**Background**
Laboratories that run a gas chromatograph (GC) day and night need samples loaded without a person present. We want an automatic sample tray: it mounts on the GC, stores capped 2 mL vials, and carries each one to the injector and back.

**Goals**
- Hold at least 80 vials (20 hours at 15 minutes a run), taken in any order.
- Set a vial down with its centre at least 35 mm outside the tray's edge, where the injector takes it.
- Keep vials at 5 to 60 °C with the laboratory's circulating water bath (up to 0.5 bar, hose of 6.35 mm bore), in at least three groups that can differ in temperature.
- Let each group be lifted off without tools and washed with detergent or 70% ethanol.
- Drop nothing in a power cut: a held vial withstands a 1 N downward pull.
- Stop the run if a vial is missing or not released.

**Constraints**
- Vial: 12 × 32 mm, body 11.6 mm, crimp cap 11 mm across, neck at most 8.6 mm.
- Mounting: three M4 holes in the GC's top. A and B lie 50 and 45.5 mm in from its side edge, 228.5 mm apart along it. C lies 124.5 mm in, 106.5 mm along from A towards B. Nothing may rest more than 150 mm in; the oven begins there.
- One four-pin cable brings 24 V and serial commands.
- At most 470 × 340 × 200 mm with the handler parked, and 4 kg.
- A 40 N push on the handler's body, sideways or down, breaks nothing.
- Condensation must not reach the electronics.
- 3,000 a year. A mid-priced accessory to a costly instrument: reliability comes first, then cost.
- We assemble and test in house, with machining, sheet-metal and electronics shops. Regular suppliers cast, mould, stamp, extrude, coat, and make springs and gears.

# The design

**What the brief comes down to**

The vials stand beside the GC, the injector is on top of it, and water hoses run to the vials. A vial is 32 mm tall, so a carried one must rise more than 32 mm to pass over the rest. The worst load is the 40 N push with the handler fully extended.

**Storing and moving the vials**

1. **The vials stand still and an arm turns in their middle.** A turning carousel would spare the arm its turn, but the water hoses would have to turn with it or pass through rotary seals. A gantry's beam would have to stay out over the injector, and its posts would stand round the racks that people lift off.

2. **Twenty radial rows of five: 100 vials.** Rows are 18° apart, with wells at radii 76 to 134 mm, 14.5 mm apart. Closely packed rings would hold more, but the jaws open sideways to 11.5 mm from the gripper's axis. In a ring at 14.5 mm pitch the next cap begins at 9 mm. With radial rows it begins at 18 mm, even at the innermost wells.

3. **The whole arm slides.** A fixed beam with a trolley would always stick out past the rim and sweep through the injector's space. The sliding arm carries the gripper from radius 74 to 195 mm, and parks inside the 309 mm disc.

4. **Only the head rises.** The arm's underside passes 6.5 mm above the vials. Lowering the whole arm by the 36 mm needed to grip would press it on the vials of the same row. The head travels 39.5 mm, and a carried vial clears the others by 3.5 mm, or 5.5 mm at the top stop.

**Keeping the vials warm or cold**

5. **Four hollow polypropylene racks.** Solid aluminium blocks of this outline, less their wells, would weigh 280 cm³ × 2.7 g/cm³ = 0.76 kg each. Four make 3.0 kg of the 4 kg allowed. Polypropylene takes hot water, detergent and ethanol, and it welds. It conducts heat poorly, so the well walls are only about 1.4 mm thick.

6. **Welded ribs carry the pressure.** At 0.5 bar, water pushes top and floor apart with 12,900 mm² × 0.05 MPa = 645 N. The 2 mm border and a rib under each of the 25 wells give about 1,450 mm² of weld, or 0.45 MPa on average. The ribs at radius 119.5 mm take the most: 544 mm² × 0.05 MPa / 19.8 mm² = 1.4 MPa. Creep at 60 °C isn't shown, and needs a long test under pressure.

7. **Air leaves through the barbs.** Each barb opens into a duct that rises to a port near the ceiling. About 2 mm of air remains there, and more in two narrow bays along the side walls.

8. **Racks hook in and snap down.** The inner bead slides under two hooks on the deck, and a spring tab catches the rim. Condensate falls into a gutter that slopes 1° to a drain spout. A raised lip guards the drive, and kerbs on the base keep drips from the motor and board.

**Turning and reaching**

9. **Turn.** A stepper drives the hollow spindle by a 20:100 belt. Two flanged ball bearings sit 39.5 mm apart, so an 8.2 N m tilting load puts 207 N on each. Cables pass through the 11 mm bore, so travel must end: a post on the turret meets a stop on the base. The range is 347.8°. All 20 rows need 342°, and the dead sector falls between two rows.

10. **The stop is sized for 10 N m.** At the end of the head the push gives 40 N × 0.204 m = 8.2 N m. At 10 N m the post takes 290 N at 34.5 mm radius, about 90 MPa in bending. Die-cast A380 yields near 160 MPa.

11. **Reach.** A size 9 rail with a long block carries the arm. At full reach the push puts 40 N × 0.200 m = 8.0 N m on it, against a rating of 18.6 N m. A brass pinion of 17 teeth, module 0.6, runs in an acetal rack: 32 mm a turn, 0.16 mm a full step.

12. **The arm frame is 3 mm aluminium 5052-H32.** Pushed sideways 180 mm beyond the block, the sheet alone sees 7,200 N mm / 48 mm³ = 150 MPa. It yields near 190 MPa, and the steel rail helps.

**Holding a vial without power**

13. **Springs close the jaws; a pulse opens them.** An ordinary solenoid would need current for as long as it held the jaws open. A latching one needs only a pulse each way. Opening takes 2 × 2.1 N × 5/5.3 = 4 N of its 8 N.

14. **Toes go under the cap.** They reach about 1.1 mm under its edge, so the hold does not rest on friction. Three pads steady the cap with 1.8 N × 5/16.7 = 0.5 N a jaw.

15. **The lift screw is M4 × 0.7.** Its lead angle is 3.6°, less than the friction angle of acetal on steel, so the head stays up unpowered. An optical sensor in the head looks for the cap.

**How each family is made**

- **Base and turret:** die-cast A380. One casting joins disc, housing, bearing tower and legs; both bearing seats are bored in one set-up. It needs draft and fairly even walls.
- **Deck, turret covers, arm shells, head cover:** moulded PC-ABS, with windows under catches and lugs so that plain tools can form them.
- **Racks and barbs:** moulded polypropylene with 0.5 mm of melt stock on the rack lands, hot-plate welded, then leak tested.
- **Carriage, jaws, gear rack:** moulded acetal, for sliding without grease.
- **Cable fence:** laser-cut galvanised steel, left flat.
- **Bottom plate, arm frame:** laser cut and bent, with bend radii of one thickness. The frame's lift-motor seat is milled after bending, so the screw points at its bush.
- **Spindle:** turned stainless steel. **Pinion:** turned and hobbed brass. **Jaw springs:** coiled stainless wire.
- **Driver board:** FR4, populated by our electronics shop.
- **Bought:** motors, pulleys, belt, bearings, rail, solenoid, sensors, socket and fasteners.

**Order of assembly**

1. Press the bearings into the base; fit grommets, turn motor, home sensor and deck.
2. Build the gripper.
3. Press the spindle into the turret; add the reach motor with its pinion.
4. Build the arm on its frame: rail, gear rack, sensors, gripper, guide rod and lift motor.
5. Screw the turret to the rail block; tie the harness behind the frame, then add rear shell, cable fence and front shell.
6. Lower the spindle into the bearings; add wave washer, shim and circlip.
7. Fit the turret cover's halves. Their screws are reached with the arm fully out.
8. Fit pulleys, belt, board and bottom plate.
9. Weld and test the racks; hook them in and snap them down.

**Check against the brief**

| Target | Verdict |
|---|---|
| 80 vials, any order | Met: 100 |
| 35 mm outside the edge | Met: 40.5 mm past the disc, 38.5 mm past the hose barbs |
| Vial fit | Met: wells 12.2 to 12.5 mm for an 11.6 mm body |
| Three groups, off without tools | Groups met: four racks; tab force, and pulling the hoses off by hand, to be tested |
| 5 to 60 °C in the vials | To be tested |
| 0.5 bar | To be tested: every rack for leaks, samples for creep at 60 °C |
| Washing | Met by the choice of polypropylene |
| 1 N pull without power | Met by working: at most 2.8 N mm opens a jaw, 9 N mm closes it |
| Missing or unreleased vial | Sensor fitted; to be tested |
| GC holes, 150 mm limit | Met: holes 50, 45.5 and 124.5 mm in, as given; nothing rests beyond 132.3 mm |
| 24 V and serial on one cable | Met: four-pin socket |
| 470 × 340 × 200 mm | Met: 421 × 309 × 181 mm |
| 4 kg | Met: 3.28 kg |
| 40 N push | Rail, frame and stop hold by working; the head's guide rod, lead screw and lift motor still to be worked out, then the whole arm, with its head, to be tested |
| Condensation | Gutter, lip and kerbs fitted; to be tested |
| Reliability, day and night | Not shown: harness, belt, lift screw and jaws need a life test |
| Cost | Not costed; to be done before tools are ordered |

**Trade-offs I accept**

- Thirteen moulds and two casting dies are a large outlay at 3,000 a year.
- Plastic racks change temperature slowly, and wells beside the trapped air will lag. If these miss their temperature in the test, the bays must get vents.
- The arm's harness rolls at every reach; its life must be proved.
- The arm cannot serve an injector in the 12° dead sector.

design.py (build123d, millimetres) builds the pieces and their assembly, and ends with product, the parts list, where each made piece names the folder of its shop programs. Its other words: bodies: what moves as one, the first standing still; joins: how the copies of a body hold; joints: a tree, each at 0 in the pose drawn; after: joints that move first; holds_by: the pair that keeps a setting, or hand, or load; loose: taken away before the rest moves; stops: copies that meet at the end of a range; couples: gears, screws, belts and cables; followers: pushed along until they touch; springs: their two ends; cables: drawn only; order: each copy with the way it comes from, and how far; show: about six seconds of the product at work; comes_out: pulls right out; part_of: the larger machine; in_place: wound, tied or threaded where it sits; limbs: a latch, tab or flap that bends as part of its piece; yearly: how many are made in a year; spec: the ratings, loads, sizes and flows of such a product; turn: leaves its place by turning; tolerances: datums, sizes and fits that matter, by piece. Part 1 of 3:

FILE: design.py
"""Sample tray for a gas chromatograph: 100 vials in four water-jacketed racks, and an arm that turns, reaches, lifts and grips."""
import math

from build123d import *


# Base. The turning axis is z; the legs point to +x.
DISC_R, DISC_Z, BASE_TOP, BASE_WALL, BASE_BOTTOM, LEG_BOTTOM = 154.5, 36.5, 45, 3, 2.5, 9.5
FRONT, BACK, STEP_X, WAIST_X = -115, 144, 133, 155
HOUSING = [(-15, BACK), (-85, BACK - 70), (-85, FRONT + 70), (-15, FRONT)]  # left end
LEGS = [(219, FRONT), (219, -108.5), (203, -108.5), (WAIST_X, -60), (WAIST_X, 104), (185, 134), (216, 136), (216, BACK)]
LEG_HOLLOW = [(STEP_X, -112), (198, -112), (198, -107.5), (152.5, -61.5), (152.5, 105.5), (185, 137.7), (198, 138), (198, 141), (STEP_X, 141)]
LEG_SLOPE = [(STEP_X, BASE_TOP), (211, 17), (220, 10)]
FAR_TIP = [(204, 19.5), (217, LEG_BOTTOM)]
MOUNTS, MOUNT_TOP, MOUNT_D = [(184.5, -91.5), (180, 137)], 30.5, 11.5  # M4 screws into the chromatograph
BEAM_Y, BEAM_END, BEAM_TOP, BEAM_RIB = (15, 30), 246, 24, [(WAIST_X - 6, 44.5), (217, 24)]
EYE, EYE_D, EYE_TOP = (259, 15), 15.5, 13.5
GUSSET = [(BEAM_END - 1, EYE_TOP), (BEAM_END - 1, 21), (259, 19), (261, EYE_TOP)]
TOWER_TOP, TOWER_D = 80, 36.5
BEARING_BORE, BEARING_D, BEARING_SEAT, BEARING_W, BEARING_FLANGE = 15, 28, 27.98, 7, 1.5  # F6902
POCKET, POCKET_Z, POCKET_FLOOR = (62, 128, -23, 23), 27, 4  # seat of the turn motor
SPINE_Y, SPINE_Z = (23.5, 27), 24  # the rib that carries the centre leg on across the housing
KERB_R, KERB_TOP = (137.5, 140), 47.5  # what drips through the deck's rim runs off outside it
STOP_R, STOP_W, STOP_ANGLE, STOP_Z, STOP_POST = (26, 51), 4, -9, (55, 60), (-47, -33, -3.5, 3.5)  # for 10 N m on the arm
LABEL_X, LABEL_TOP = (26, 91.5), 14
PANEL_X, PANEL_TOP = (-5, 55), 32
PLATE_SCREWS = [(-5, FRONT + 5.5), (-79.5, FRONT + 80), (-79.5, BACK - 80), (-19, BACK - 11.8), (STEP_X - 12, BACK - 5.5), (STEP_X - 12, FRONT + 5.5)]
DECK_SCREWS = [(x, y) for x in (-33, 33) for y in (-33, 33)]
BOARD_AT, BOARD_SIZE, BOARD_T, BOARD_HOLES = (66, 78, 33), (104, 76), 1.6, [(x, y) for x in (-47, 47) for y in (-33, 33)]
PLUGS = {"inlet": (-43, -16), "lift motor": (-29, 31), "reach motor": (0, 31), "turn motor": (29, 31), "turn sensor": (46, 18), "reach sensor": (46, 6), "lift sensor": (46, -6), "vial sensor": (46, -18), "solenoid": (33, -32)}  # on the board
TURN_SENSOR, SENSOR_LEAD_HOLE, MOTOR_LEAD_HOLE = (33, 5), (0, 38), (POCKET[1] - 9.5, 0)
BASE_GROMMET, TURRET_GROMMET, GROMMET_WALL = (12, 8), (6, 4), 1.5  # hole and bore; the base's holes pass a four-way PH plug
TIE_W, TIE_POST, TIE_Z = 2.5, (0, 54), 13
DRAIN, DRAIN_END = (-64, 111), 28
SOCKET, VENTS = (9, 19), [(x, z) for x in (28, 35, 42, 49) for z in (15, 23)]  # x, z on the rear panel
SOCKET_HOLE, VENT_D = 16.2, 4  # GX16 panel socket

# Deck and racks
DECK_Z, RIM_Z, RIM_R, SKIRT_Z, LIP_R, LIP_TOP, DECK_WALL = 56, 58, 147, 48.5, 58, 83.5, 2.5
GUTTER_R, GUTTER_Z, GUTTER_FALL = (66, 138), 53, 1  # its floor falls by so many degrees to the drain
RIM_SLOT, RIM_SLOT_R, RIM_SLOT_ANGLES = (2.6, 14), 149.5, (-36, -18, 18, 36)
RACKS, RACK_IN, RACK_OUT, RACK_GAP, RACK_TOP, RACK_WALL, RACK_FLOOR, RACK_GATE = 4, 60.5, 143.5, 2.5, 83, 2, 3, 100
BEAD, BEAD_Z = 2, (60.5, 64)
WELD_Z, MELT, FLASH = 60, 0.5, 0.6  # hot-plate weld: each half is moulded MELT proud of this plane, and melts down to it
ROWS, ROW_ANGLE, WELL_R, WELL_PITCH, WELLS = 5, 18, 76, 14.5, 5
WELL_D, WELL_FLOOR, MOUTH_D, MOUTH_Z, FIELD_Z = 12.2, 63.5, 17, 78.2, 82.4  # hole for a 12 x 32 vial
WELL_BASE, WELL_RIB = WELL_FLOOR - 1.5, (11, 1.8)  # a rib under each well is welded to the floor, and holds it against the water
BARB_ANGLE, BARB_Z, BARB_L, BARB_D, BARB_CREST, BARB_BORE = 27, 67.4, 13, 6.6, 7.4, 3.8  # for 1/4 inch hose
BARB_SOCKET, BARB_MELT, BARB_FILLET = 3.5, 0.3, 1  # fused into a socket, for which it is moulded BARB_MELT too thick; in one with the rack it would need slanted slides
RISER, RISER_WALL, PORT_D, PORT_Z, PORT_SLOPE = (136, 3.9), 1.4, 4, 76.5, 25  # a duct from each barb up to a port under the ceiling, by which the air leaves
TAB_W, TAB_T, TAB_TOP, THUMB, GUARD_R, GUARD_TOP = 14, 1.1, 67.5, (151.6, 62.4), 152.6, 60.5
CATCH_R, CATCH_Z, CATCH, TAB_FOOT, TAB_BEND = 147.4, 56.2, 1.2, 53, 9  # the tab's toe hooks under the deck's rim
HOOK_ANGLE, HOOK_W, HOOK_R, RACK_TILT, RACK_HEEL = 37, 6, 60.3, 6, 46  # the rack's inner bead slides under two hooks, with its outer edge raised
PEG_PLAY, PAD_PLAY = 0.3, 0.6  # a rack at 60 C grows 0.4 outward, into its tab's spring

# Turret and arm, along x with the arm at YAW
YAW = 2.4
COVER_R, COVER_Z, COVER_SLOPE, CHANNEL, SHELL_WALL = 57.5, 86, [(19, 108), (58, 98.5)], 18.7, 2.2
PLATFORM, PLATFORM_Z, HUB_Z = (-48, 49, -18, 18), (94, 98), TOWER_TOP + BEARING_FLANGE
NAME_STRIP = (-27, -20.3)
COVER_SCREWS, COVER_LUG = [(x, y) for y in (-13, 13) for x in (-43.5, -34)], (30, 38, 15.5)  # the arm's tail uncovers these screws at full reach
REACH_LEAD_HOLE = (14, 10.3)
SPINDLE_Z, SPINDLE_BORE, JOURNAL, PRESS, GROOVE_D, GROOVE_W, WAVE_H, SHIM = (13, PLATFORM_Z[0]), 11, 14.99, 0.035, 14.3, 1.1, 0.9, 0.5  # the bore passes a four-way PH plug
CLIP_Z = DISC_Z - BEARING_FLANGE - WAVE_H - SHIM - 1
ARM_HALF, ARM_Z, ARM_END, SEAM = 18, 102, 100, 0.15
ARM = [(-115.5, ARM_Z), (ARM_END, ARM_Z), (ARM_END, 181), (66.5, 181), (60, 142.5), (-56.5, 142.5), (-61, 153), (-111, 153)]
SHELL_SCREWS, SHELL_SEAT, SHELL_BOSS = [(-106.5, 120.5), (50.5, 132), (75, 162.5)], 13.5, 7.2
BULGE, BULGE_D = (-84, 129), 36  # on the rear shell
FRAME_Y, FRAME_T, FRAME_END, TAB_END, TAB_Y = 5, 3, 93.5, 97, (-13, 1.5)
LIFT_TABS, LIFT_TAB_X = (120, 174.5), (71, 79)  # inner faces and rear ends of the two tabs
LIFT_SEAT = LIFT_TABS[0] - 2.5  # the lift motor's seat is milled after bending, so that its screw points at the bush
FRAME = [(FRAME_END, LIFT_TABS[1] - FRAME_T), (70, LIFT_TABS[1] - FRAME_T), (65, 139.5), (-108.5, 139.5), (-110.5, 120), (-110.5, 105), (68, 105), (68, LIFT_TABS[0] + FRAME_T), (FRAME_END, LIFT_TABS[0] + FRAME_T)]
RAIL_AT, RAIL_L, RAIL_H, BLOCK_X, BLOCK_L = (-21.5, 123.5), 162, 10, 4.5, 39.9  # miniature rail, size 9, with the long block: 18.6 N m
RAIL_SCREWS = [(RAIL_AT[0] + x, RAIL_AT[1]) for x in range(-70, 71, 20)]
BLOCK_SCREWS, BLOCK_HEAD_Y = [(BLOCK_X + x, RAIL_AT[1] + z) for x in (-8, 8) for z in (-7.5, 7.5)], -8.6
UPRIGHT, UPRIGHT_TOP, SEAT_Z = (BLOCK_X - 12, BLOCK_X + 12, -9.3, -4), 138, RAIL_AT[1] - 10
MODULE, PINION_TEETH, BACKLASH, PINION, GEAR_Z = 0.6, 17, 0.08, (33.5, -3.5), (105, 111)
PINION_BORE, PINION_FOOT, PINION_SCREW = 5.02, -5.5, -2.75  # it reaches below the gear rack, for a set screw on the shaft's flat
GEAR_X, GEAR_SCREWS = (-58, 71), [(-62.5, 108), (63.5, 114.5)]
ARM_SENSORS, SENSOR_SLOT = [(38, 136.7), (75, 168.7)], 7.8  # one sees the turret's upright, the other has a slot for the carriage's vane
LEAD, LEAD_PITCH, ROD, EAR_PITCH = (84, -7.5), 0.7, (93, -2.5), 20
REACH, LIFT, GRIP = (-34, 87), (-37.5, 2), 0.8
TURN = (-182.9 - YAW, 164.9 - YAW)

# The arm's harness rolls in a trough between the front shell and a fence
FENCE = [(-102, 105), (-102, 126), (-109, 126), (-109, 135.5), (-96, 135.5), (-96, 119), (57, 119), (57, 128), (46.5, 128), (46.5, 135.5), (69.5, 135.5), (69.5, 114), (74, 114), (74, 105)]
FENCE_T, SPACER_D, SPACER_L = 1.5, 6, 15
SPACERS = [(BLOCK_X - side * (BLOCK_L + SPACER_D) / 2 - end, 131.5) for side, end in zip((-1, 1), REACH)]  # they carry the fence, and stop the rail block
P_CLIP, P_CLIP_LOOP, P_CLIP_FOOT, FENCE_TIE, ARM_TIE = (BLOCK_X, 131.5), 7, 2, (63.5, 119), (73, 138)
FENCE_HOLES = SPACERS + [(FENCE_TIE[0], FENCE_TIE[1] + z) for z in (-4.5, 4.5)]
INSERTS = [SHELL_SCREWS[0], SPACERS[0], SHELL_SCREWS[2]]  # the middle shell screw ends in the fence, and the rail block passes behind it
FRAME_HOLES = INSERTS + [(ARM_TIE[0] + x, ARM_TIE[1]) for x in (-4.5, 4.5)]

# Gripper, about its own axis
GRIP_X, HEAD, HEAD_Z, HEAD_WALL = 108, (-5, 9.4, -17, 17), (143, 170), 1.5
ROOF_Z, ROOF_HALF, CHEEK_X = (166, HEAD_Z[1] - HEAD_WALL), 14.5, (5.4, 7.4)
PIVOT_Y, PIVOT_Z, JAW_TOP, JAW_HUB, SPRING_Y, SPRING_TOP, SOLENOID_Z = 6.8, 145.2, 147.5, 5.5, 11.8, 159.5, (149, 162.5)
NUT, GUIDE, GUIDE_BORE, JAW_PIN_HOLE = (LEAD[0] - GRIP_X, LEAD[1]), (ROD[0] - GRIP_X, ROD[1]), 4.08, 1.95
HEAD_LEAD, HEAD_LEAD_HOLE, LEAD_GRIP = (1.3, 164.3), 2.5, [(-13.8, 11.8), (-18, 11.8)]  # the leads pass the cheek (y, z), and are woven through two holes behind the frame
VANE_X, SOLENOID_SEAT, VIAL_SENSOR_Z = ARM_SENSORS[1][0] + SENSOR_SLOT - GRIP_X, 165.5, 146
SLEEVE_Z, NUT_Z = (LIFT_TABS[0] - LIFT[0], LIFT_TABS[1] - LIFT[1]), (162, 171.5)
JAW_SPRING = (0.4, 4.4, 16)  # wire, outside, free length: 1.8 N, or 0.5 N a jaw on the cap
FINGER_Z, TOE_Z, TOE_R, FINGER_T, FORK_HALF, SINGLE_Y = 120, 125.5, 3.9, 2.5, 6.5, 5.7  # the toes close round an 11 mm crimp neck, under its cap
PAD_TOP, SINGLE_PAD, FORK_PAD = 131.5, 5.1, 3.6  # three pads clamp the cap, and keep the vial upright

# Turn drive
BELT_PITCH, BELT_LINE, BELT_BACK, BELT_Z, SMALL_TEETH, LARGE_TEETH, BELT_CENTRES = 2, 0.25, 0.63, 17.5, 20, 100, 86.2
SET_SCREW_Z, SET_GROOVE_W = 8, 3.3  # above the belt
MOTOR_PILOT, BUSH_HOLE, BUSH_L, ROD_HOLES = 22.1, 5.98, 4, (3.96, 4.02)  # the rod is pressed into the lower tab and slips through the upper
NEMA17, NEMA11 = (42.3, 20, 31, 3, 4.5, 22), (28, 32, 23, 2.5, 2.5, 20)  # side, length, hole pitch, thread, depth, shaft

SIDE = Rot(90, 0, 0)  # lays a piece that is drawn in x, z with its depth toward -y


def lean(height, draft):
    return abs(height) * math.tan(math.radians(draft))


def outline(points, inset=0, radius=0):
    with BuildSketch() as sketch:
        add(Face(Wire.make_polygon(points)))
        if radius:
            fillet(sketch.vertices(), radius)
        if inset:
            offset(amount=-inset, kind=Kind.INTERSECTION)
    return sketch.face()


def tapered(face, z0, z1, draft):
    """A flat shape extruded from z0 to z1, narrowing by the draft."""
    solid = Solid.extrude(Pos(0, 0, z0) * face, (0, 0, z1 - z0))
    return solid.draft(solid.faces().filter_by(Plane.XY, reverse=True), Plane((0, 0, z0), z_dir=(0, 0, z1 - z0)), draft) if draft else solid


def prism(points, z0, z1, draft=1):
    return tapered(outline(points), z0, z1, draft)


def pad(x0, x1, y0, y1, z0, z1, draft=1):
    return prism([(x0, y0), (x1, y0), (x1, y1), (x0, y1)], z0, z1, draft)


def slab(points, y0, y1):
    """An outline in x, z from y0 to y1."""
    return Solid.extrude(Face(Wire.make_polygon([(x, y0, z) for x, z in points])), (0, y1 - y0, 0))


def spun(points):
    """An outline in r, z turned about z."""
    return Solid.revolve(Face(Wire.make_polygon([(r, 0, z) for r, z in points])), 360, Axis.Z)


def boss(d, z0, z1, draft=1):
    return spun([(0, z0), (d / 2, z0), (d / 2 - lean(z1 - z0, draft), z1), (0, z1)])


def rod(d, z0, z1):
    return boss(d, z0, z1, 0)


def square(pitch):
    return [(x * pitch / 2, y * pitch / 2) for x in (-1, 1) for y in (-1, 1)]


def under_slope(drop=0):
    return slab([(-300, -30), (-300, BASE_TOP - drop), *[(x, z - drop) for x, z in LEG_SLOPE], (LEG_SLOPE[-1][0], -30)], -300, 300)


def far_tip():
    return slab([*FAR_TIP, (300, LEG_BOTTOM), (300, 60), (FAR_TIP[0][0], 60)], 120, 300)


def beam_hollow():
    return pad(WAIST_X + 3, BEAM_END - 2.5, BEAM_Y[0] + 2.3, BEAM_Y[1] - 2.3, LEG_BOTTOM, BEAM_TOP - 2.5, 3)


def grommet_seat(hole, low, top):
    """A recess from above that leaves the grommet's own thickness of a wall"""
    return boss(hole + 4.5, top, low + GROMMET_WALL, 5) + boss(hole + 0.2, low + GROMMET_WALL, low, 3)


def base_recesses():
    """What is sunk into the base from above: seats of the mounting screws and grommets, and the turn motor's pocket."""
    with BuildPart() as recesses:
        with Locations(EYE):
            add([boss(9.6, EYE_TOP, EYE_TOP - 1.2, 5), boss(5.8, EYE_TOP, LEG_BOTTOM, 5)])
        with Locations(MOUNTS):
            add(boss(9, MOUNT_TOP, MOUNT_TOP - 4, 3))
        with BuildSketch(Plane.XY.offset(POCKET_Z)):  # NEMA 17, on slots that tension the belt
            with Locations((BELT_CENTRES, 0)):
                SlotOverall(26, 23)
                with Locations(square(NEMA17[2])):
                    SlotOverall(7, 4)
        extrude(amount=-POCKET_FLOOR, taper=3)
        add(pad(*POCKET, KERB_TOP, POCKET_Z, 2))
        add([Pos(*MOTOR_LEAD_HOLE) * grommet_seat(BASE_GROMMET[0], POCKET_Z - POCKET_FLOOR, POCKET_Z), Pos(*SENSOR_LEAD_HOLE) * grommet_seat(BASE_GROMMET[0], BASE_TOP - BASE_WALL, BASE_TOP)])
    return recesses.solids()


def tapped_in_base():
    """Places, height of the boss's end, and depth of the M3 holes in the underside"""
    return [(PLATE_SCREWS, BASE_BOTTOM, 9), (board_screws(), BOARD_AT[2], 8), (DECK_SCREWS, DISC_Z + 1, 9)]


def make_base(machined=True):
    ceiling, housing = BASE_TOP - BASE_WALL, [*HOUSING, (STEP_X, FRONT), (STEP_X, BACK)]
    dish = boss(2 * (DISC_R - BASE_WALL), DISC_Z, ceiling, 4)
    x0, x1, y0, y1 = POCKET
    with BuildPart() as base:
        add(boss(2 * DISC_R, DISC_Z, BASE_TOP, 2))
        fillet(base.edges().group_by(Axis.Z)[-1], 0.8)
        add(dish, mode=Mode.SUBTRACT)
        with BuildPart():  # housing and side legs
            add([prism(HOUSING + LEGS, BASE_TOP, BASE_BOTTOM), pad(WAIST_X - 2, WAIST_X + 0.5, BEAM_Y[0] - 2, BEAM_Y[1] + 2, LEG_BOTTOM, BASE_TOP)])
            add(under_slope(), mode=Mode.INTERSECT)
            add([pad(STEP_X - 0.7, 230, -130, 160, 0, LEG_BOTTOM, 2), far_tip()], mode=Mode.SUBTRACT)
        add(tapered(outline(housing, BASE_WALL), BASE_BOTTOM, ceiling, 1.5), mode=Mode.SUBTRACT)
        add(prism(LEG_HOLLOW, LEG_BOTTOM, ceiling, 1.5) & (under_slope(BASE_WALL) + dish + boss(2 * (DISC_R - BASE_WALL), DISC_Z, LEG_BOTTOM, -4)), mode=Mode.SUBTRACT)
        # centre leg: a channel with a rib, and the eye
        add(pad(WAIST_X - 2, BEAM_END, *BEAM_Y, LEG_BOTTOM, BEAM_TOP, 1.5))
        add(pad(WAIST_X - 5, BEAM_END, BEAM_Y[1] - 3.8, BEAM_Y[1] - 0.4, BEAM_TOP, BASE_TOP, 1.5) & slab([*BEAM_RIB, (WAIST_X - 2, BEAM_TOP), (WAIST_X - 2, ceiling), (BEAM_RIB[0][0], ceiling)], 0, 50))
        left = HOUSING[1][0] + 2
        add(pad(left, WAIST_X - 1, *SPINE_Y, ceiling, LEG_BOTTOM) & slab([(left, ceiling), (left, SPINE_Z), (x1, SPINE_Z), (WAIST_X - 5, LEG_BOTTOM), (WAIST_X, LEG_BOTTOM), (WAIST_X, ceiling)], 0, 50))
        add(pad(BEAM_END - 1, EYE[0] + 2, EYE[1] + 1, EYE[1] + 9, LEG_BOTTOM, EYE_TOP, 3))
        add(pad(BEAM_END - 1, 270, EYE[1] + 5, EYE[1] + 7.7, EYE_TOP, BEAM_TOP, 2) & slab(GUSSET, 0, 50))
        add(Pos(*EYE) * boss(EYE_D, LEG_BOTTOM, EYE_TOP, 3))
        with Locations(MOUNTS):
            add([boss(MOUNT_D, MOUNT_TOP - 6, LEG_BOTTOM, 1.3), boss(MOUNT_D, MOUNT_TOP - 6, MOUNT_TOP, 2)])
            add(boss(6.6, LEG_BOTTOM, MOUNT_TOP - 4, 2.4), mode=Mode.SUBTRACT)
        with PolarLocations(0, 8, 22.5):  # ribs
            add(pad(TOWER_D / 2 - 2, DISC_R - 2, -1.3, 1.3, ceiling, DISC_Z + 0.5, 3))
        add([boss(TOWER_D, BASE_TOP, TOWER_TOP), boss(TOWER_D, ceiling, DISC_Z, 2)])
        add(Rot(0, 0, STOP_ANGLE) * pad(*STOP_R, -STOP_W / 2, STOP_W / 2, BASE_TOP, STOP_Z[1], 1.3))
        add(pad(x0 - BASE_WALL, x1 + BASE_WALL, y0 - BASE_WALL, y1 + BASE_WALL, ceiling, POCKET_Z - POCKET_FLOOR, 1.5))
        add(spun([(KERB_R[0], BASE_TOP), (KERB_R[1], BASE_TOP), (KERB_R[1] - 0.3, KERB_TOP), (KERB_R[0] + 0.3, KERB_TOP)]))
        add(pad(x0 - 2.3, x1 + 2.3, y0 - 2.3, y1 + 2.3, BASE_TOP, KERB_TOP, 5))  # kerb round the motor
        add(Pos(*TIE_POST) * boss(7, ceiling, TIE_Z - 3, 0.7))  # the harness is tied to it
        for places, low, _ in tapped_in_base():
            with Locations(places):
                add(boss(7, ceiling, low, 0.7))
        add([beam_hollow(), *base_recesses(), Pos(*DRAIN) * boss(10, ceiling, BASE_TOP, 5)], mode=Mode.SUBTRACT)
        add(slab([(PANEL_X[0] - 2.5, 0), (PANEL_X[1] + 2.5, 0), (PANEL_X[1] + 0.7, PANEL_TOP + 1), (PANEL_X[0] - 0.7, PANEL_TOP + 1)], BACK - 6, BACK + 1), mode=Mode.SUBTRACT)
        add(slab([(15, 0), (22.5, 0), (21.8, 12), (15.7, 12)], FRONT - 1, FRONT + 6), mode=Mode.SUBTRACT)  # air inlet
        add(pad(*LABEL_X, FRONT - 2, FRONT + 1.3, BASE_BOTTOM, LABEL_TOP), mode=Mode.SUBTRACT)  # recess for the rating label
        if machined:
            add([rod(BEARING_SEAT, DISC_Z, TOWER_TOP), Pos(*TURN_SENSOR) * rod(2.5, ceiling, BASE_TOP)], mode=Mode.SUBTRACT)
            add([Pos(*p) * rod(3, low, low + deep) for places, low, deep in tapped_in_base() for p in places], mode=Mode.SUBTRACT)
    return base.part


def board_screws():
    return [(BOARD_AT[0] + x, BOARD_AT[1] + y) for x, y in BOARD_HOLES]


def plate_outline():
    """The bottom plate lies 1 inside the housing; its rear edge has a relief at each end of the panel."""
    back, root = BACK - 1, BACK - 1 - 2 * BASE_BOTTOM
    return [(PANEL_X[0], root), (PANEL_X[0], root - 2), (PANEL_X[0] - 3, root - 2), (PANEL_X[0] - 3, back), (HOUSING[0][0], back), *[(x + 1, y) for x, y in HOUSING[1:3]], (HOUSING[3][0], FRONT + 1),
            (STEP_X - 1.5, FRONT + 1), (STEP_X - 1.5, back), (PANEL_X[1] + 3, back), (PANEL_X[1] + 3, root - 2), (PANEL_X[1], root - 2), (PANEL_X[1], root)]


def bent_tab(t, length, width):
    """A flange that leaves a sheet (z 0 to t) at y = 0 and bends up on an inner radius t, to z = length."""
    with BuildPart() as tab:
        with BuildSketch(Plane.YZ):
            with Locations((0, 2 * t)):
                Circle(2 * t)
                Circle(t, mode=Mode.SUBTRACT)
            Rectangle(2 * t, 2 * t, align=Align.MIN, mode=Mode.INTERSECT)
            with Locations((t, 2 * t)):
                Rectangle(t, length - 2 * t, align=Align.MIN)
        extrude(amount=width)
    return tab.part


def make_bottom_plate():
    with BuildPart() as plate:
        extrude(outline(plate_outline()), BASE_BOTTOM, (0, 0, 1))
        with Locations((PANEL_X[0], plate_outline()[0][1])):
            add(bent_tab(BASE_BOTTOM, PANEL_TOP, PANEL_X[1] - PANEL_X[0]))
        with BuildSketch(Plane.XZ.offset(-BACK)):
            with Locations(SOCKET):
                Circle(SOCKET_HOLE / 2)
            with Locations(VENTS):
                Circle(VENT_D / 2)
        extrude(amount=BASE_BOTTOM + 1.5, mode=Mode.SUBTRACT)
        with Locations(PLATE_SCREWS):
            add(spun([(0, 0), (3.4, 0), (1.7, 1.7), (1.7, BASE_BOTTOM), (0, BASE_BOTTOM)]), mode=Mode.SUBTRACT)
    return plate.part


def catch_window():
    """The tab's slot, and the room for its toe under the rim; the slot's inner edge stops the tab"""
    return pad(RACK_OUT + 0.3, CATCH_R + CATCH + 0.8, -TAB_W / 2 - 0.6, TAB_W / 2 + 0.6, CATCH_Z, GUTTER_Z, -3)


def hook_places():
    return [Rot(0, 0, 360 / RACKS * k + a) for k in range(RACKS) for a in (-HOOK_ANGLE, HOOK_ANGLE)]


def hook_window():
    """The room under a hook, which rises outward as a lead-in"""
    low = BEAD_Z[1] + 0.25
    return pad(LIP_R - 0.2, HOOK_R + 0.03, -HOOK_W / 2, HOOK_W / 2, low + 0.5, GUTTER_Z, -2.5) & slab([(LIP_R - 2, low - 0.35), (HOOK_R + 1, low + 0.55), (HOOK_R + 1, GUTTER_Z), (LIP_R - 2, GUTTER_Z)], -HOOK_W, HOOK_W)


def gutter(drop=0):
    """The trough under the racks, or so much lower its underside"""
    inner, outer, top = GUTTER_R[0] - 0.4 * drop, GUTTER_R[1] + 0.4 * drop, DECK_Z - drop
    floor = Pos(0, 0, GUTTER_Z - drop) * Rot(0, 0, math.degrees(math.atan2(DRAIN[1], DRAIN[0]))) * Rot(0, GUTTER_FALL, 0)
    return spun([(inner, top), (outer, top), (outer - 8, top - 8), (inner + 8, top - 8)]) & floor * rod(2 * DISC_R, 0, 20)


def deck_underside():
    """In r, z from the skirt inward, without the gutter"""
    seat, rim = DECK_Z - DECK_WALL, RIM_Z - DECK_WALL
    return [(DISC_R - 1.9, SKIRT_Z), (DISC_R - 2.1, rim), (RIM_SLOT_R, rim), (RIM_SLOT_R - 2, seat), (142, seat), (141.8, BASE_TOP), (140.5, BASE_TOP), (140.3, seat), (LIP_R - 0.4, seat), (LIP_R - 0.6, BASE_TOP)]


def drain_bore():
    return Pos(*DRAIN) * boss(5, GUTTER_Z, DRAIN_END, 0.6)


def make_deck():
    seat, flange, hook = DECK_Z - DECK_WALL, BASE_TOP + DECK_WALL, BEAD_Z[1]
    with BuildPart() as deck:
        add(spun([(TOWER_D / 2 + 0.2, BASE_TOP), (TOWER_D / 2 + 0.2, flange), (LIP_R - 2.8, flange), (LIP_R - 2.2, LIP_TOP), (LIP_R - 0.5, LIP_TOP), (LIP_R, DECK_Z),
                  (RIM_R, DECK_Z), (RIM_R + 0.1, RIM_Z), (DISC_R - 0.3, RIM_Z), (DISC_R, SKIRT_Z), *deck_underside()]))
        add(gutter(DECK_WALL))
        add(gutter(), mode=Mode.SUBTRACT)
        with PolarLocations(0, RACKS):
            with Locations([Rot(0, 0, a) for a in RIM_SLOT_ANGLES]):
                add(pad(RIM_SLOT_R - RIM_SLOT[0] / 2, RIM_SLOT_R + RIM_SLOT[0] / 2, -RIM_SLOT[1] / 2, RIM_SLOT[1] / 2, RIM_Z, seat), mode=Mode.SUBTRACT)
            # the guard in front of the tab, and the ramp that leads its toe to the catch
            ramp = [(CATCH_R, CATCH_Z), (CATCH_R + 0.02, CATCH_Z + 0.4), (CATCH_R + 1.8, RIM_Z + 1.3)]
            add(slab([*ramp[1:], (GUARD_R, ramp[2][1]), (GUARD_R + 0.1, GUARD_TOP), (DISC_R - 0.6, GUARD_TOP), (DISC_R - 0.5, RIM_Z - 1)], -TAB_W, TAB_W)
                & pad(140, 160, -TAB_W / 2 - 0.3, TAB_W / 2 + 0.3, DECK_Z, GUARD_TOP))
            add([catch_window(), slab([(RIM_R - 1, CATCH_Z), *ramp, (RIM_R - 1, RIM_Z + 1.3)], -TAB_W, TAB_W) & pad(140, 160, -TAB_W / 2 - 0.6, TAB_W / 2 + 0.6, CATCH_Z, GUARD_TOP, -3)], mode=Mode.SUBTRACT)
            with Locations(Rot(0, 0, 9), Rot(0, 0, -9)):  # pads that keep the rack under its hooks
                r = RACK_OUT + PAD_PLAY
                add(slab([(r, DECK_Z), (r + 0.05, RIM_Z - 0.9), (r + 0.6, RIM_Z - 0.1), (RIM_R + 0.5, RIM_Z - 0.1), (RIM_R + 0.5, DECK_Z)], -1, 1))
        with Locations(hook_places()):  # each hook's window has a kerb against condensate
            add(slab([(LIP_R - 1, hook), (HOOK_R, hook), (HOOK_R - 0.05, hook + 2), (HOOK_R - 1, hook + 3), (LIP_R - 1, hook + 3)], -HOOK_W, HOOK_W) & pad(50, 70, -HOOK_W / 2, HOOK_W / 2, hook, hook + 3))
            add(pad(LIP_R - 1, HOOK_R + 1.4, -HOOK_W / 2 - 1.5, HOOK_W / 2 + 1.5, DECK_Z, DECK_Z + 1.2, 3))
            add(hook_window(), mode=Mode.SUBTRACT)
        peg = pad(-1, 1, PEG_PLAY - RACK_GAP, RACK_GAP - PEG_PLAY, GUTTER_Z - 3, RIM_Z + 0.8, 0.6)  # between the racks
        add([(Rot(0, 0, 360 / RACKS * (k + 0.5)) * Pos(r, 0) * peg) & (gutter(1) + rod(2 * RIM_R, DECK_Z - 1, LIP_TOP)) for k in range(RACKS) for r in (80, 125)])
        with Locations(DRAIN):  # spout for 1/4 inch hose
            add(boss(7.6, GUTTER_Z - 3.5, DRAIN_END, 0.8))
        add(drain_bore(), mode=Mode.SUBTRACT)
        with Locations(DECK_SCREWS):
            add(rod(3.6, BASE_TOP, flange), mode=Mode.SUBTRACT)
        add([pad(24, 52.5, -12, 10, flange, BASE_TOP, 3), Pos(*SENSOR_LEAD_HOLE) * boss(17, flange, BASE_TOP, 3)], mode=Mode.SUBTRACT)  # round the stop, the sensor and its lead
    return deck.part


def quadrant(inset, z0, z1):
    """A rack's outline from z0 to z1, narrowing by 1 degree."""
    tip, inner, outer, draft = (RACK_GAP + inset) * math.sqrt(2), RACK_IN + inset, RACK_OUT - inset, lean(z1 - z0, 1)
    ring = Rot(0, 0, 180) * spun([(inner, z0), (outer, z0), (outer - draft, z1), (inner + draft, z1)])
    return ring & prism([(tip, 0), (tip + 160, -160), (tip + 160, 160)], z0, z1)


def barb_places():
    return [Rot(0, 0, a) for a in (-BARB_ANGLE, BARB_ANGLE)]


def well_rows():
    return [Rot(0, 0, ROW_ANGLE * (k - ROWS // 2)) for k in range(ROWS)]


def well_places():
    return [row * Pos(WELL_R + k * WELL_PITCH, 0) for row in well_rows() for k in range(WELLS)]


def well_rib(grow, z0, z1):
    x, y = [size / 2 + grow for size in WELL_RIB]
    return pad(-x, x, -y, y, z0, z1)


def riser(grow, z0, z1):
    """The duct inside a barb, or with its wall"""
    return pad(RISER[0] - grow, RACK_OUT - (1.2 if grow else BARB_SOCKET), -RISER[1] - grow, RISER[1] + grow, z0, z1, -0.6 if grow else 0.6)


def riser_port():
    """Where the port is drilled, and which way"""
    return Pos(RISER[0] - RISER_WALL, 0, PORT_Z) * Rot(0, 90 - PORT_SLOPE, 0)


def rack_chamber():
    """The room for water round the wells"""
    under, r = FIELD_Z - RACK_WALL, WELL_D / 2
    with BuildPart() as chamber:
        add(quadrant(RACK_WALL, WELD_Z, under))
        with Locations(well_places()):
            add([spun([(0, WELL_BASE), (r + 1.4, WELL_BASE), (r + 1.6, MOUTH_Z - 0.8), (r + 3.2, under), (0, under)]), well_rib(0, WELL_BASE, WELD_Z)], mode=Mode.SUBTRACT)
        with Locations(well_rows()):
            add(pad(WELL_R + (WELLS - 1) * WELL_PITCH, RACK_OUT, -4, 4, under, WELL_BASE), mode=Mode.SUBTRACT)
        for side in (-1, 1):
            add(Rot(0, 0, side * 45) * pad(WELL_R - 5, WELL_R + 3, *sorted((-side * 10, -side * 3)), under, WELL_BASE), mode=Mode.SUBTRACT)
        with Locations(barb_places()):
            add(riser(RISER_WALL, WELD_Z, under), mode=Mode.SUBTRACT)
            add(riser(0, WELD_Z, under))
    return chamber.part


def bead_notches():
    """The bead stops at the tab and at the barbs."""
    return [place * pad(RACK_OUT - 1, DISC_R, -half, half, *BEAD_Z, -2) for place, half in ((Pos(), TAB_W / 2 + 1), *[(place, BARB_D / 2 + 0.5) for place in barb_places()])]


def flash_trap():
    """A groove under the bead, but for the gate"""
    return quadrant(-1, BEAD_Z[0], BEAD_Z[1] - 1.5) - [quadrant(0, WELD_Z, RACK_TOP), Rot(0, 0, -45) * pad(RACK_GATE - 4, RACK_GATE + 4, 0, 2 * RACK_GAP, BEAD_Z[0], BEAD_Z[1], -3)]


def tab_sides():
    """The tab is widest at the bead's lower edge."""
    box = (RACK_IN, 2 * DISC_R, -TAB_W / 2, TAB_W / 2, BEAD_Z[0])
    return pad(*box, TAB_TOP, 3.5) + pad(*box, TAB_FOOT)


def rack_tab():
    """A spring that hangs from the wall. A thumb on its ledge swings the toe inward, out of the catch."""
    back, ledge, toe = RIM_R - TAB_T, BEAD_Z[0], CATCH_Z - 0.15
    with BuildPart() as tab:
        with BuildSketch(Plane.XZ):
            Polygon((RACK_OUT - 1, TAB_TOP), (RACK_OUT - 1, TAB_TOP - 2.8), (RACK_OUT + 0.5, TAB_TOP - 1.35), (back - 0.1, TAB_TOP - 1.2), (back + 0.1, TAB_FOOT), (RIM_R, TAB_FOOT), (CATCH_R + CATCH, toe - 0.3), (CATCH_R + CATCH, toe),
                    (CATCH_R - 0.1, toe), (CATCH_R - 0.1, ledge - 0.8), (THUMB[0], ledge - 0.1), (THUMB[0] - 0.1, THUMB[1]), (RIM_R, ledge + 0.8), (RIM_R - 0.1, TAB_TOP), align=None)
            for corner, radius in (((RIM_R, TAB_TOP), 2), ((back, TAB_TOP - 1.2), 0.8), ((RIM_R, ledge + 0.8), 0.6)):
                fillet(vertices().sort_by_distance((*corner, 0))[0], radius)
        extrude(amount=TAB_W, both=True)
        add(tab_sides(), mode=Mode.INTERSECT)
    return tab.part


ON_BARB = Pos(RACK_OUT - 0.05, 0, BARB_Z) * Rot(0, 90, 0)


def barb_bore():
    return boss(BARB_BORE, BARB_L, -BARB_SOCKET, 0.6)


def make_hose_barb(welded=True):
    """The melt of its spigot ends as a fillet on the wall."""
    shank, crest = BARB_D / 2, BARB_CREST / 2
    spigot = shank if welded else shank + BARB_MELT / 2
    root = [(shank + BARB_FILLET, 0), (shank, BARB_FILLET)] if welded else [(shank, 0)]
    ridges = [p for z in (BARB_L - 6, BARB_L - 2.5) for p in ((shank, z - 0.4), (crest, z), (shank, z + 1.5))]
    with BuildPart() as barb:
        add(spun([(0, -BARB_SOCKET), (spigot, -BARB_SOCKET), (spigot, 0), *root, *ridges, (shank - 0.2, BARB_L), (0, BARB_L)]))
        add(barb_bore(), mode=Mode.SUBTRACT)
    return barb.part


def weld_stock(half, way, welded):
    """What stands on the lands of the upper (1) or lower (-1) half of a rack: stock to melt, or the flash that it becomes"""
    stock = []
    for land in half.faces().filter_by(Plane.XY).filter_by_position(Axis.Z, WELD_Z - 0.01, WELD_Z + 0.01):
        spread = offset(land, FLASH, mode=Mode.PRIVATE).face()
        stock.append(Solid.extrude(spread, (0, 0, way * MELT * land.area / (spread.area - land.area))) if welded else Solid.extrude(land, (0, 0, -way * MELT)))
    return stock


def make_rack_top(drilled=True, welded=True):
    r = WELL_D / 2
    with BuildPart() as rack:
        add(quadrant(-BEAD, *BEAD_Z))
        fillet(rack.edges().group_by(Axis.Z)[-1].sort_by(Axis.X)[1:], 1.2)  # the inner edge stays square for the hooks
        add(bead_notches(), mode=Mode.SUBTRACT)
        add([quadrant(0, WELD_Z, RACK_TOP), rack_tab()])
        add([rack_chamber(), flash_trap(), quadrant(2.2, RACK_TOP, FIELD_Z)], mode=Mode.SUBTRACT)
        with Locations(well_places()):
            add(spun([(0, WELL_FLOOR), (r, WELL_FLOOR), (r + 0.15, MOUTH_Z), (MOUTH_D / 2 - 0.1, FIELD_Z - 0.2), (MOUTH_D / 2, RACK_TOP + 1), (0, RACK_TOP + 1)]), mode=Mode.SUBTRACT)
        add(weld_stock(rack.part, 1, welded))
        if drilled:
            with Locations(barb_places()):
                add([ON_BARB * rod(BARB_D, -BARB_SOCKET - 0.5, 0.1), riser_port() * rod(PORT_D, -2, 2.6)], mode=Mode.SUBTRACT)
    return rack.part


def make_rack_floor(welded=True):
    """Its lands are a little wider than the top's."""
    top = DECK_Z + RACK_FLOOR
    with BuildPart() as floor:
        add(quadrant(0, WELD_Z, DECK_Z))
        add([quadrant(RACK_WALL + 0.3, WELD_Z, top), spun([(0, DECK_Z), (RACK_IN + 2.7, DECK_Z), (RACK_IN - 0.3, top), (0, top)])], mode=Mode.SUBTRACT)  # the chamfer clears the kerbs of the hooks
        with Locations(well_places()):
            add(well_rib(0.2, top, WELD_Z))
        with Locations(barb_places()):
            add(riser(RISER_WALL + 0.2, top, WELD_Z))
            add(riser(0, top, WELD_Z), mode=Mode.SUBTRACT)
        add(weld_stock(floor.part, -1, welded))
    return floor.part


def make_spindle():
    r, bore, (low, top) = JOURNAL / 2, SPINDLE_BORE / 2, SPINDLE_Z
    seat = (BEARING_BORE + PRESS) / 2
    with BuildPart() as spindle:
        add(spun([(bore, low + 0.5), (bore + 0.5, low), (r - 0.5, low), (r, low + 0.5), (r, HUB_Z), (seat, HUB_Z), (seat, top - 1), (seat - 0.4, top), (bore + 0.5, top), (bore, top - 0.5)]))
        for z, width in spindle_grooves():
            add(Pos(0, 0, z) * make_sleeve(GROOVE_D, BEARING_BORE, width), mode=Mode.SUBTRACT)
    return spindle.part


def spindle_grooves():
    """For the circlip, and for the pulley's set screws, whose burrs then stay clear of the bearings"""
    return [(CLIP_Z, GROOVE_W), (BELT_Z + SET_SCREW_Z - SET_GROOVE_W / 2, SET_GROOVE_W)]


def on_upright(x, z):
    """A place on the drafted front face of the turret's upright."""
    return Pos(x, UPRIGHT[2] + lean(z - PLATFORM_Z[1], 1), z) * Rot(89, 0, 0)


def make_turret(machined=True):
    low, top = PLATFORM_Z
    with BuildPart() as turret:
        add([pad(*PLATFORM, low, top, 3), pad(*UPRIGHT, top, UPRIGHT_TOP), boss(24, low, HUB_Z + 1, 2), boss(19, HUB_Z + 1, HUB_Z, 5)])
        add(pad(*STOP_POST, low, STOP_Z[0], 2.5))  # meets the stop, and is seen by the home sensor
        fillet([edge for face in turret.faces().filter_by(Plane.XY) for wire in face.inner_wires() for edge in wire.edges() if edge.center().Z >= low], 0.8)
        add(boss(SPINDLE_BORE + 0.6, low, top + 1, 3), mode=Mode.SUBTRACT)
        with Locations(COVER_SCREWS):
            add(boss(3.8, top, low, 3), mode=Mode.SUBTRACT)
        with Locations(REACH_LEAD_HOLE):  # the lead enters it from the edge
            add([grommet_seat(TURRET_GROMMET[0], low, top), pad(-1.7, 1.7, 0, PLATFORM[3], top, low, 3)], mode=Mode.SUBTRACT)
        if machined:
            add([pad(-30, 30, FRAME_Y - RAIL_H, 0, SEAT_Z, UPRIGHT_TOP, 0), rod(BEARING_BORE, HUB_Z, low)], mode=Mode.SUBTRACT)
            with Locations(PINION):  # NEMA 11
                add(rod(MOTOR_PILOT, low, top), mode=Mode.SUBTRACT)
                with Locations(square(NEMA11[2])):
                    add(rod(2.9, low, top), mode=Mode.SUBTRACT)
            add(on_upright(*P_CLIP) * rod(2.5, 0, -5), mode=Mode.SUBTRACT)
            with Locations([SIDE * Pos(x, z, -BLOCK_HEAD_Y) for x, z in BLOCK_SCREWS]):
                add(spun([(0, 1), (4.4, 1), (1.7, -1.7), (1.7, -5), (0, -5)]), mode=Mode.SUBTRACT)
    return turret.part


def cover_dome(inset):
    (y0, z0), (y1, z1) = COVER_SLOPE
    with BuildPart() as dome:
        add(boss(2 * (COVER_R - inset), COVER_Z, z0 + 2, 3))
        add(Rot(0, 0, 90) * slab([(-y1, 0), (y1, 0), (y1, z1 - inset), (y0, z0 - inset), (-y0, z0 - inset), (-y1, z1 - inset)], -70, 70), mode=Mode.INTERSECT)
        if not inset:
            fillet([e for e in dome.edges() if e.geom_type != GeomType.LINE and e.center().Z > z1 - 3], 1.2)
    return dome.part


def channel(grow, z0):
    """The trough that the arm slides in, from z0 up."""
    return pad(-70, 70, -CHANNEL - grow, CHANNEL + grow, z0, 112, -1.5)


def cover_half(way):
    """The cover's front (1) or rear (-1) side of the seam under the arm"""
    return pad(-90, 90, *sorted((-way * SEAM, -way * 90)), COVER_Z, 112, 2.5)


def cover_hollow(way):
    """The room inside a half, and the window under its lug"""
    x0, x1, _ = COVER_LUG
    window = pad(x0, x1, *sorted((-way * 8, -way * (CHANNEL + 0.15))), PLATFORM_Z[1] + 0.1, PLATFORM_Z[0] - SHELL_WALL - 1, -2.5)
    return (cover_dome(SHELL_WALL) - channel(SHELL_WALL, PLATFORM_Z[0] - SHELL_WALL) + window) & cover_half(way)


def cover_screws(way):
    return [(x, y) for x, y in COVER_SCREWS if y * way < 0]


def cover_pilot():
    return boss(2.4, PLATFORM_Z[0], COVER_Z + 1.5, 0.6)


def make_turret_cover(way):
    """Each half slides off sideways, and frees a shell of the arm."""
    (floor, top), (x0, x1, y) = PLATFORM_Z, COVER_LUG
    with BuildPart() as cover:
        add(cover_dome(0) & cover_half(way))
        add(channel(0, floor) & (boss(2 * (COVER_R - 3), floor, 112, -1.5) + rod(140, ARM_Z - 1, 112)), mode=Mode.SUBTRACT)
        add(pad(x0, x1, *sorted((-way * y, -way * (CHANNEL + 1))), top + 0.1, top + 1.7))  # lies on the platform
        add(cover_hollow(way), mode=Mode.SUBTRACT)
        with BuildSketch(Plane.XY.offset(floor)):  # for the hub, the motor, its lead and the stop
            Circle(13.3)
            with Locations(PINION):
                Rectangle(30, 29.2)
            with Locations((sum(STOP_POST[:2]) / 2, 0)):
                Rectangle(17, 10)
            with Locations((REACH_LEAD_HOLE[0], 0)):
                Rectangle(14, 32)
        extrude(amount=-SHELL_WALL, mode=Mode.SUBTRACT)
        with Locations(cover_screws(way)):
            add(boss(6, floor - SHELL_WALL, COVER_Z + 1.5))
            add(cover_pilot(), mode=Mode.SUBTRACT)
        if way > 0:  # recess for the name strip
            add((rod(2 * COVER_R - 8, ARM_Z, 112) & pad(-70, 70, *NAME_STRIP, ARM_Z, 112, 0)) - Pos(0, 0, -0.3) * cover_dome(0), mode=Mode.SUBTRACT)
    return cover.part


def arm_body(inset, z0, z1):
    return tapered(outline(ARM, inset, 3.2), z0, z1, 1.5)


def arm_slots(way):
    """For the turret's upright and the pinion under the arm, and for the gripper's neck in the tower's end"""
    under, end = (10.3, 6.3) if way > 0 else (-3.2, -2.8)
    return [pad(-104, 75, ARM_Z - 3, ARM_Z + 3.5, -1.5 * way, under, 3), pad(ARM_END - 3.5, ARM_END + 3, LIFT_TABS[0] - 1, ROOF_Z[1] + LIFT[1] + 1.5, -1.5 * way, end, 3)]


def shell(way):
    """Half of the arm's housing, drawn in x, z; way is 1 for the front and -1 for the rear."""
    with BuildPart() as half:
        add(arm_body(0, way * SEAM, way * ARM_HALF))
        fillet(half.faces().sort_by(Axis.Z)[-1 if way > 0 else 0].edges(), 2)
        add(arm_body(SHELL_WALL, way * SEAM, way * (ARM_HALF - SHELL_WALL)), mode=Mode.SUBTRACT)
    return half.part


def make_front_shell():
    inside = ARM_HALF - SHELL_WALL
    with BuildPart() as front:
        add(shell(1))
        add(arm_body(1, SEAM, 1.6), mode=Mode.SUBTRACT)  # rebate for the rear shell's lip
        with Locations(SHELL_SCREWS[::2]):
            add(boss(SHELL_BOSS, SHELL_SEAT - 2, -FRAME_Y))
        with Locations(SHELL_SCREWS):
            add(boss(9.6, inside, SHELL_SEAT - 2, 3))
            add([boss(7, ARM_HALF, SHELL_SEAT, 3), boss(3.7, -FRAME_Y, SHELL_SEAT, 0.5)], mode=Mode.SUBTRACT)
        x, z = SHELL_SCREWS[0]
        add(pad(x - 6.5, x - 3.8, z - 2.5, z + 2.5, inside, SHELL_SEAT - 2))
        add(arm_slots(1), mode=Mode.SUBTRACT)
    return front.part


def make_rear_shell():
    inside, seat = SHELL_WALL - ARM_HALF, -FRAME_Y - FRAME_T
    with BuildPart() as rear:
        add(shell(-1))
        add(arm_body(1.15, -SEAM, 1.3) - arm_body(SHELL_WALL, 1.3, -SEAM))
        with Locations(BULGE):
            add(boss(BULGE_D, -ARM_HALF, -ARM_HALF - 5, 10))
            add(boss(BULGE_D - 3.6, inside, inside - 5, 10), mode=Mode.SUBTRACT)
        with Locations(INSERTS):
            add(boss(8, inside, seat))
            add([rod(4, seat, seat - 5.5), boss(3.6, seat, inside)], mode=Mode.SUBTRACT)
        add(arm_slots(-1), mode=Mode.SUBTRACT)
    return rear.part


def lift_ears():
    return [(LEAD[0] + x * EAR_PITCH / 2, LEAD[1]) for x in (-1, 1)]


def make_arm_frame():
    back, (low, high) = FRAME_Y + FRAME_T, LIFT_TABS
    with BuildPart() as frame:
        add(slab(FRAME, FRAME_Y, back))
        add(Pos(LIFT_TAB_X[1], back, high - FRAME_T) * SIDE * bent_tab(FRAME_T, back - TAB_Y[0], FRAME_END - LIFT_TAB_X[1]))
        add(Pos(FRAME_END, back, low + FRAME_T) * SIDE * Rot(0, 0, 180) * bent_tab(FRAME_T, back - TAB_Y[0], FRAME_END - LIFT_TAB_X[0]))
        add([pad(FRAME_END, TAB_END, *TAB_Y, z, z + FRAME_T, 0) for z in (low - FRAME_T, high)])
        with BuildSketch(Plane.XZ.offset(-back)):
            for places, d in ((FRAME_HOLES, 3.4), (RAIL_SCREWS + SPACERS[1:], 3), (GEAR_SCREWS + ARM_SENSORS, 2.5)):
                with Locations(places):
                    Circle(d / 2)
        extrude(amount=FRAME_T, mode=Mode.SUBTRACT)
        for places, d, top in (([LEAD], BUSH_HOLE, 200), ([ROD], ROD_HOLES[0], low), (lift_ears(), 2, low)):
            with Locations(places):
                add(rod(d, low - FRAME_T, top), mode=Mode.SUBTRACT)
        add(Pos(*ROD) * rod(ROD_HOLES[1], high, high + FRAME_T), mode=Mode.SUBTRACT)
        add(pad(LIFT_TAB_X[0], TAB_END, TAB_Y[0], FRAME_Y, low - FRAME_T, LIFT_SEAT, 0), mode=Mode.SUBTRACT)
    return frame.part


def make_cable_fence():  # drawn in x, z
    with BuildPart() as fence:
        with BuildSketch():
            add(outline(FENCE))
            with Locations(FENCE_HOLES):
                Circle(1.7, mode=Mode.SUBTRACT)
            with Locations(SHELL_SCREWS[1]):
                Circle(1.5, mode=Mode.SUBTRACT)
        extrude(amount=FENCE_T)
    return fence.part

def make_gear_rack():  # drawn in x, z with its back on z = 0
    pitch, line, (low, high) = math.pi * MODULE, FRAME_Y - PINION[1] - MODULE * PINION_TEETH / 2, GEAR_Z
    half = lambda h: pitch / 4 + BACKLASH / 2 + h * math.tan(math.radians(20))
    gaps = [PINION[0] + k * pitch for k in range(math.ceil((GEAR_X[0] + 1 - PINION[0]) / pitch), int((GEAR_X[1] - 1 - PINION[0]) / pitch) + 1)]
    teeth = [(x + side * half(h), line + h) for x in gaps for side, h in ((-1, MODULE), (-1, -1.25 * MODULE), (1, -1.25 * MODULE), (1, MODULE))]
    with BuildPart() as rack:
        add(slab([(GEAR_X[0], 0), *teeth[1:-1], (GEAR_X[1], 0)], low - 1, high + 1) & pad(GEAR_X[0] - 1, GEAR_X[1] + 1, low, high, 0, 5))
        add([pad(GEAR_SCREWS[0][0] - 4.5, GEAR_X[0] + 2, low, high, 0, 2), pad(GEAR_SCREWS[1][0] - 4, GEAR_SCREWS[1][0] + 4, high - 1, GEAR_SCREWS[1][1] + 3.5, 0, 2)])
        with BuildSketch():
            with Locations(GEAR_SCREWS[0]):
                SlotOverall(3.7, 2.7)
            with Locations(GEAR_SCREWS[1]):
                Circle(1.35)
        extrude(amount=2, mode=Mode.SUBTRACT)
    return rack.part


def make_pinion():
    r = MODULE * PINION_TEETH / 2
    base, root, tip = r * math.cos(math.radians(20)), r - 1.25 * MODULE, r + MODULE
    involute = lambda radius: math.tan(a := math.acos(min(base / radius, 1))) - a
    half = lambda radius: (math.pi * MODULE / 2 - BACKLASH) / (2 * r) + involute(r) - involute(radius)
    flank = [(radius * math.cos(half(radius)), radius * math.sin(half(radius))) for radius in (base, r, (r + tip) / 2, tip)]
    with BuildSketch() as tooth:
        with BuildLine():
            Spline(flank)
            Line(flank[0], (0, 0))
            mirror(about=Plane.XZ)
            Line(flank[-1], (flank[-1][0], -flank[-1][1]))
        make_face()
    with BuildPart() as pinion:
        with BuildSketch(Plane.XY.offset(PINION_FOOT)):
            Circle(root)
            with PolarLocations(0, PINION_TEETH):
                add(tooth.sketch)
            Circle(PINION_BORE / 2, mode=Mode.SUBTRACT)
        extrude(amount=GEAR_Z[1] - GEAR_Z[0] - PINION_FOOT)
        add(Pos(0, 0, PINION_SCREW) * Rot(0, 90, 0) * rod(3, 0, tip), mode=Mode.SUBTRACT)
    return pinion.part


def lead_slot():
    """Through the inner cheek"""
    y, z = HEAD_LEAD
    return pad(-CHEEK_X[1] - 0.3, 1 - CHEEK_X[0], y - 1.5, y + 1.5, ROOF_Z[1], z - 1.3, 3)


def on_cheek(x):
    """At the vial sensor's screw, looking along +x."""
    return Pos(x, 0, VIAL_SENSOR_Z) * Rot(0, 90, 0)


def solenoid_seat():
    return boss(5.8, ROOF_Z[1], SOLENOID_SEAT, 3) + boss(2.9, SOLENOID_SEAT, SOLENOID_Z[1])


def make_gripper_carriage(drilled=True):
    (low, top), (inner, outer), foot, wide = ROOF_Z, CHEEK_X, PIVOT_Z - 2.6, ROOF_HALF
    with BuildPart() as carriage:
        add([pad(-outer, outer, -wide, wide, top, low), pad(-outer, -inner, -wide, wide, top, foot, 0.6), pad(inner, outer, -10.5, 10.5, top, foot, 0.6), boss(8.4, low, SOLENOID_Z[1])])
        add([pad(GUIDE[0], -inner - 1, GUIDE[1] - 3, GUIDE[1] + 4.5, top, low), pad(GUIDE[0], -inner - 1, GUIDE[1] - 1.2, GUIDE[1] + 1.2, top, SLEEVE_Z[0])])  # neck
        add(prism([(NUT[0], NUT[1] + 1.4), (NUT[0], NUT[1] - 1.4), (GUIDE[0], GUIDE[1] - 1.4), (GUIDE[0], GUIDE[1] + 1.4)], top, NUT_Z[0]))
        add(pad(VANE_X - 0.8, VANE_X + 0.8, NUT[1], 1.5, top, NUT_Z[0]))  # vane for the lift's sensor
        x, y = LEAD_GRIP[0]
        add([pad(x - 0.1, x + 2.4, 0, y, top, low), pad(LEAD_GRIP[1][0] - 2.8, x + 2.4, y - 3, y + 3, top, low)])  # takes the leads round the frame's end
        add([solenoid_seat(), lead_slot(), *[Pos(*p) * rod(HEAD_LEAD_HOLE, low, top) for p in LEAD_GRIP]], mode=Mode.SUBTRACT)
        for place, ends in ((NUT, NUT_Z), (GUIDE, SLEEVE_Z)):  # M4 lead nut and guide sleeve
            with Locations(place):
                add([boss(7.6, top, z) for z in ends])
        with Locations((0, SPRING_Y), (0, -SPRING_Y)):
            add([boss(5.2, low, SPRING_TOP), boss(3.2, SPRING_TOP, SPRING_TOP - 1.5, 5)])
            add(boss(1.8, top, SPRING_TOP + 1.8, 0.6), mode=Mode.SUBTRACT)
        if drilled:
            add([Pos(*NUT) * rod(4, *SLEEVE_Z), Pos(*GUIDE) * rod(GUIDE_BORE, *SLEEVE_Z), on_cheek(outer - 0.2) * spun([(0, 0.5), (2.8, 0.5), (1.1, -1.2), (1.1, -2), (0, -2)])], mode=Mode.SUBTRACT)
            add([Pos(0, y, PIVOT_Z) * Rot(0, 90, 0) * rod(JAW_PIN_HOLE, -outer, outer) for y in (-PIVOT_Y, PIVOT_Y)], mode=Mode.SUBTRACT)
    return carriage.part


def jaw_head():
    """Hub, lever under the solenoid, and tail under the spring, for a jaw at +y"""
    with BuildPart() as head:
        add(Rot(0, 0, 90) * slab([(0.8, JAW_TOP), (SPRING_Y + 2.3, JAW_TOP), (SPRING_Y + 2.3, JAW_TOP - 1.8), (PIVOT_Y, JAW_TOP - 2.6), (0.8, JAW_TOP - 1.6)], -1.5, 1.5))
        with Locations(Pos(0, PIVOT_Y, PIVOT_Z) * Rot(0, 90, 0)):
            add([boss(4.4, 0, JAW_HUB), boss(4.4, 0, -JAW_HUB)])
        with Locations((0, SPRING_Y)):
            add(boss(2.9, JAW_TOP, JAW_TOP + 1.5, 5))
    return head.part


def jaw_bore():
    return Pos(0, PIVOT_Y, PIVOT_Z) * Rot(0, 90, 0) * rod(2.2, -JAW_HUB, JAW_HUB)
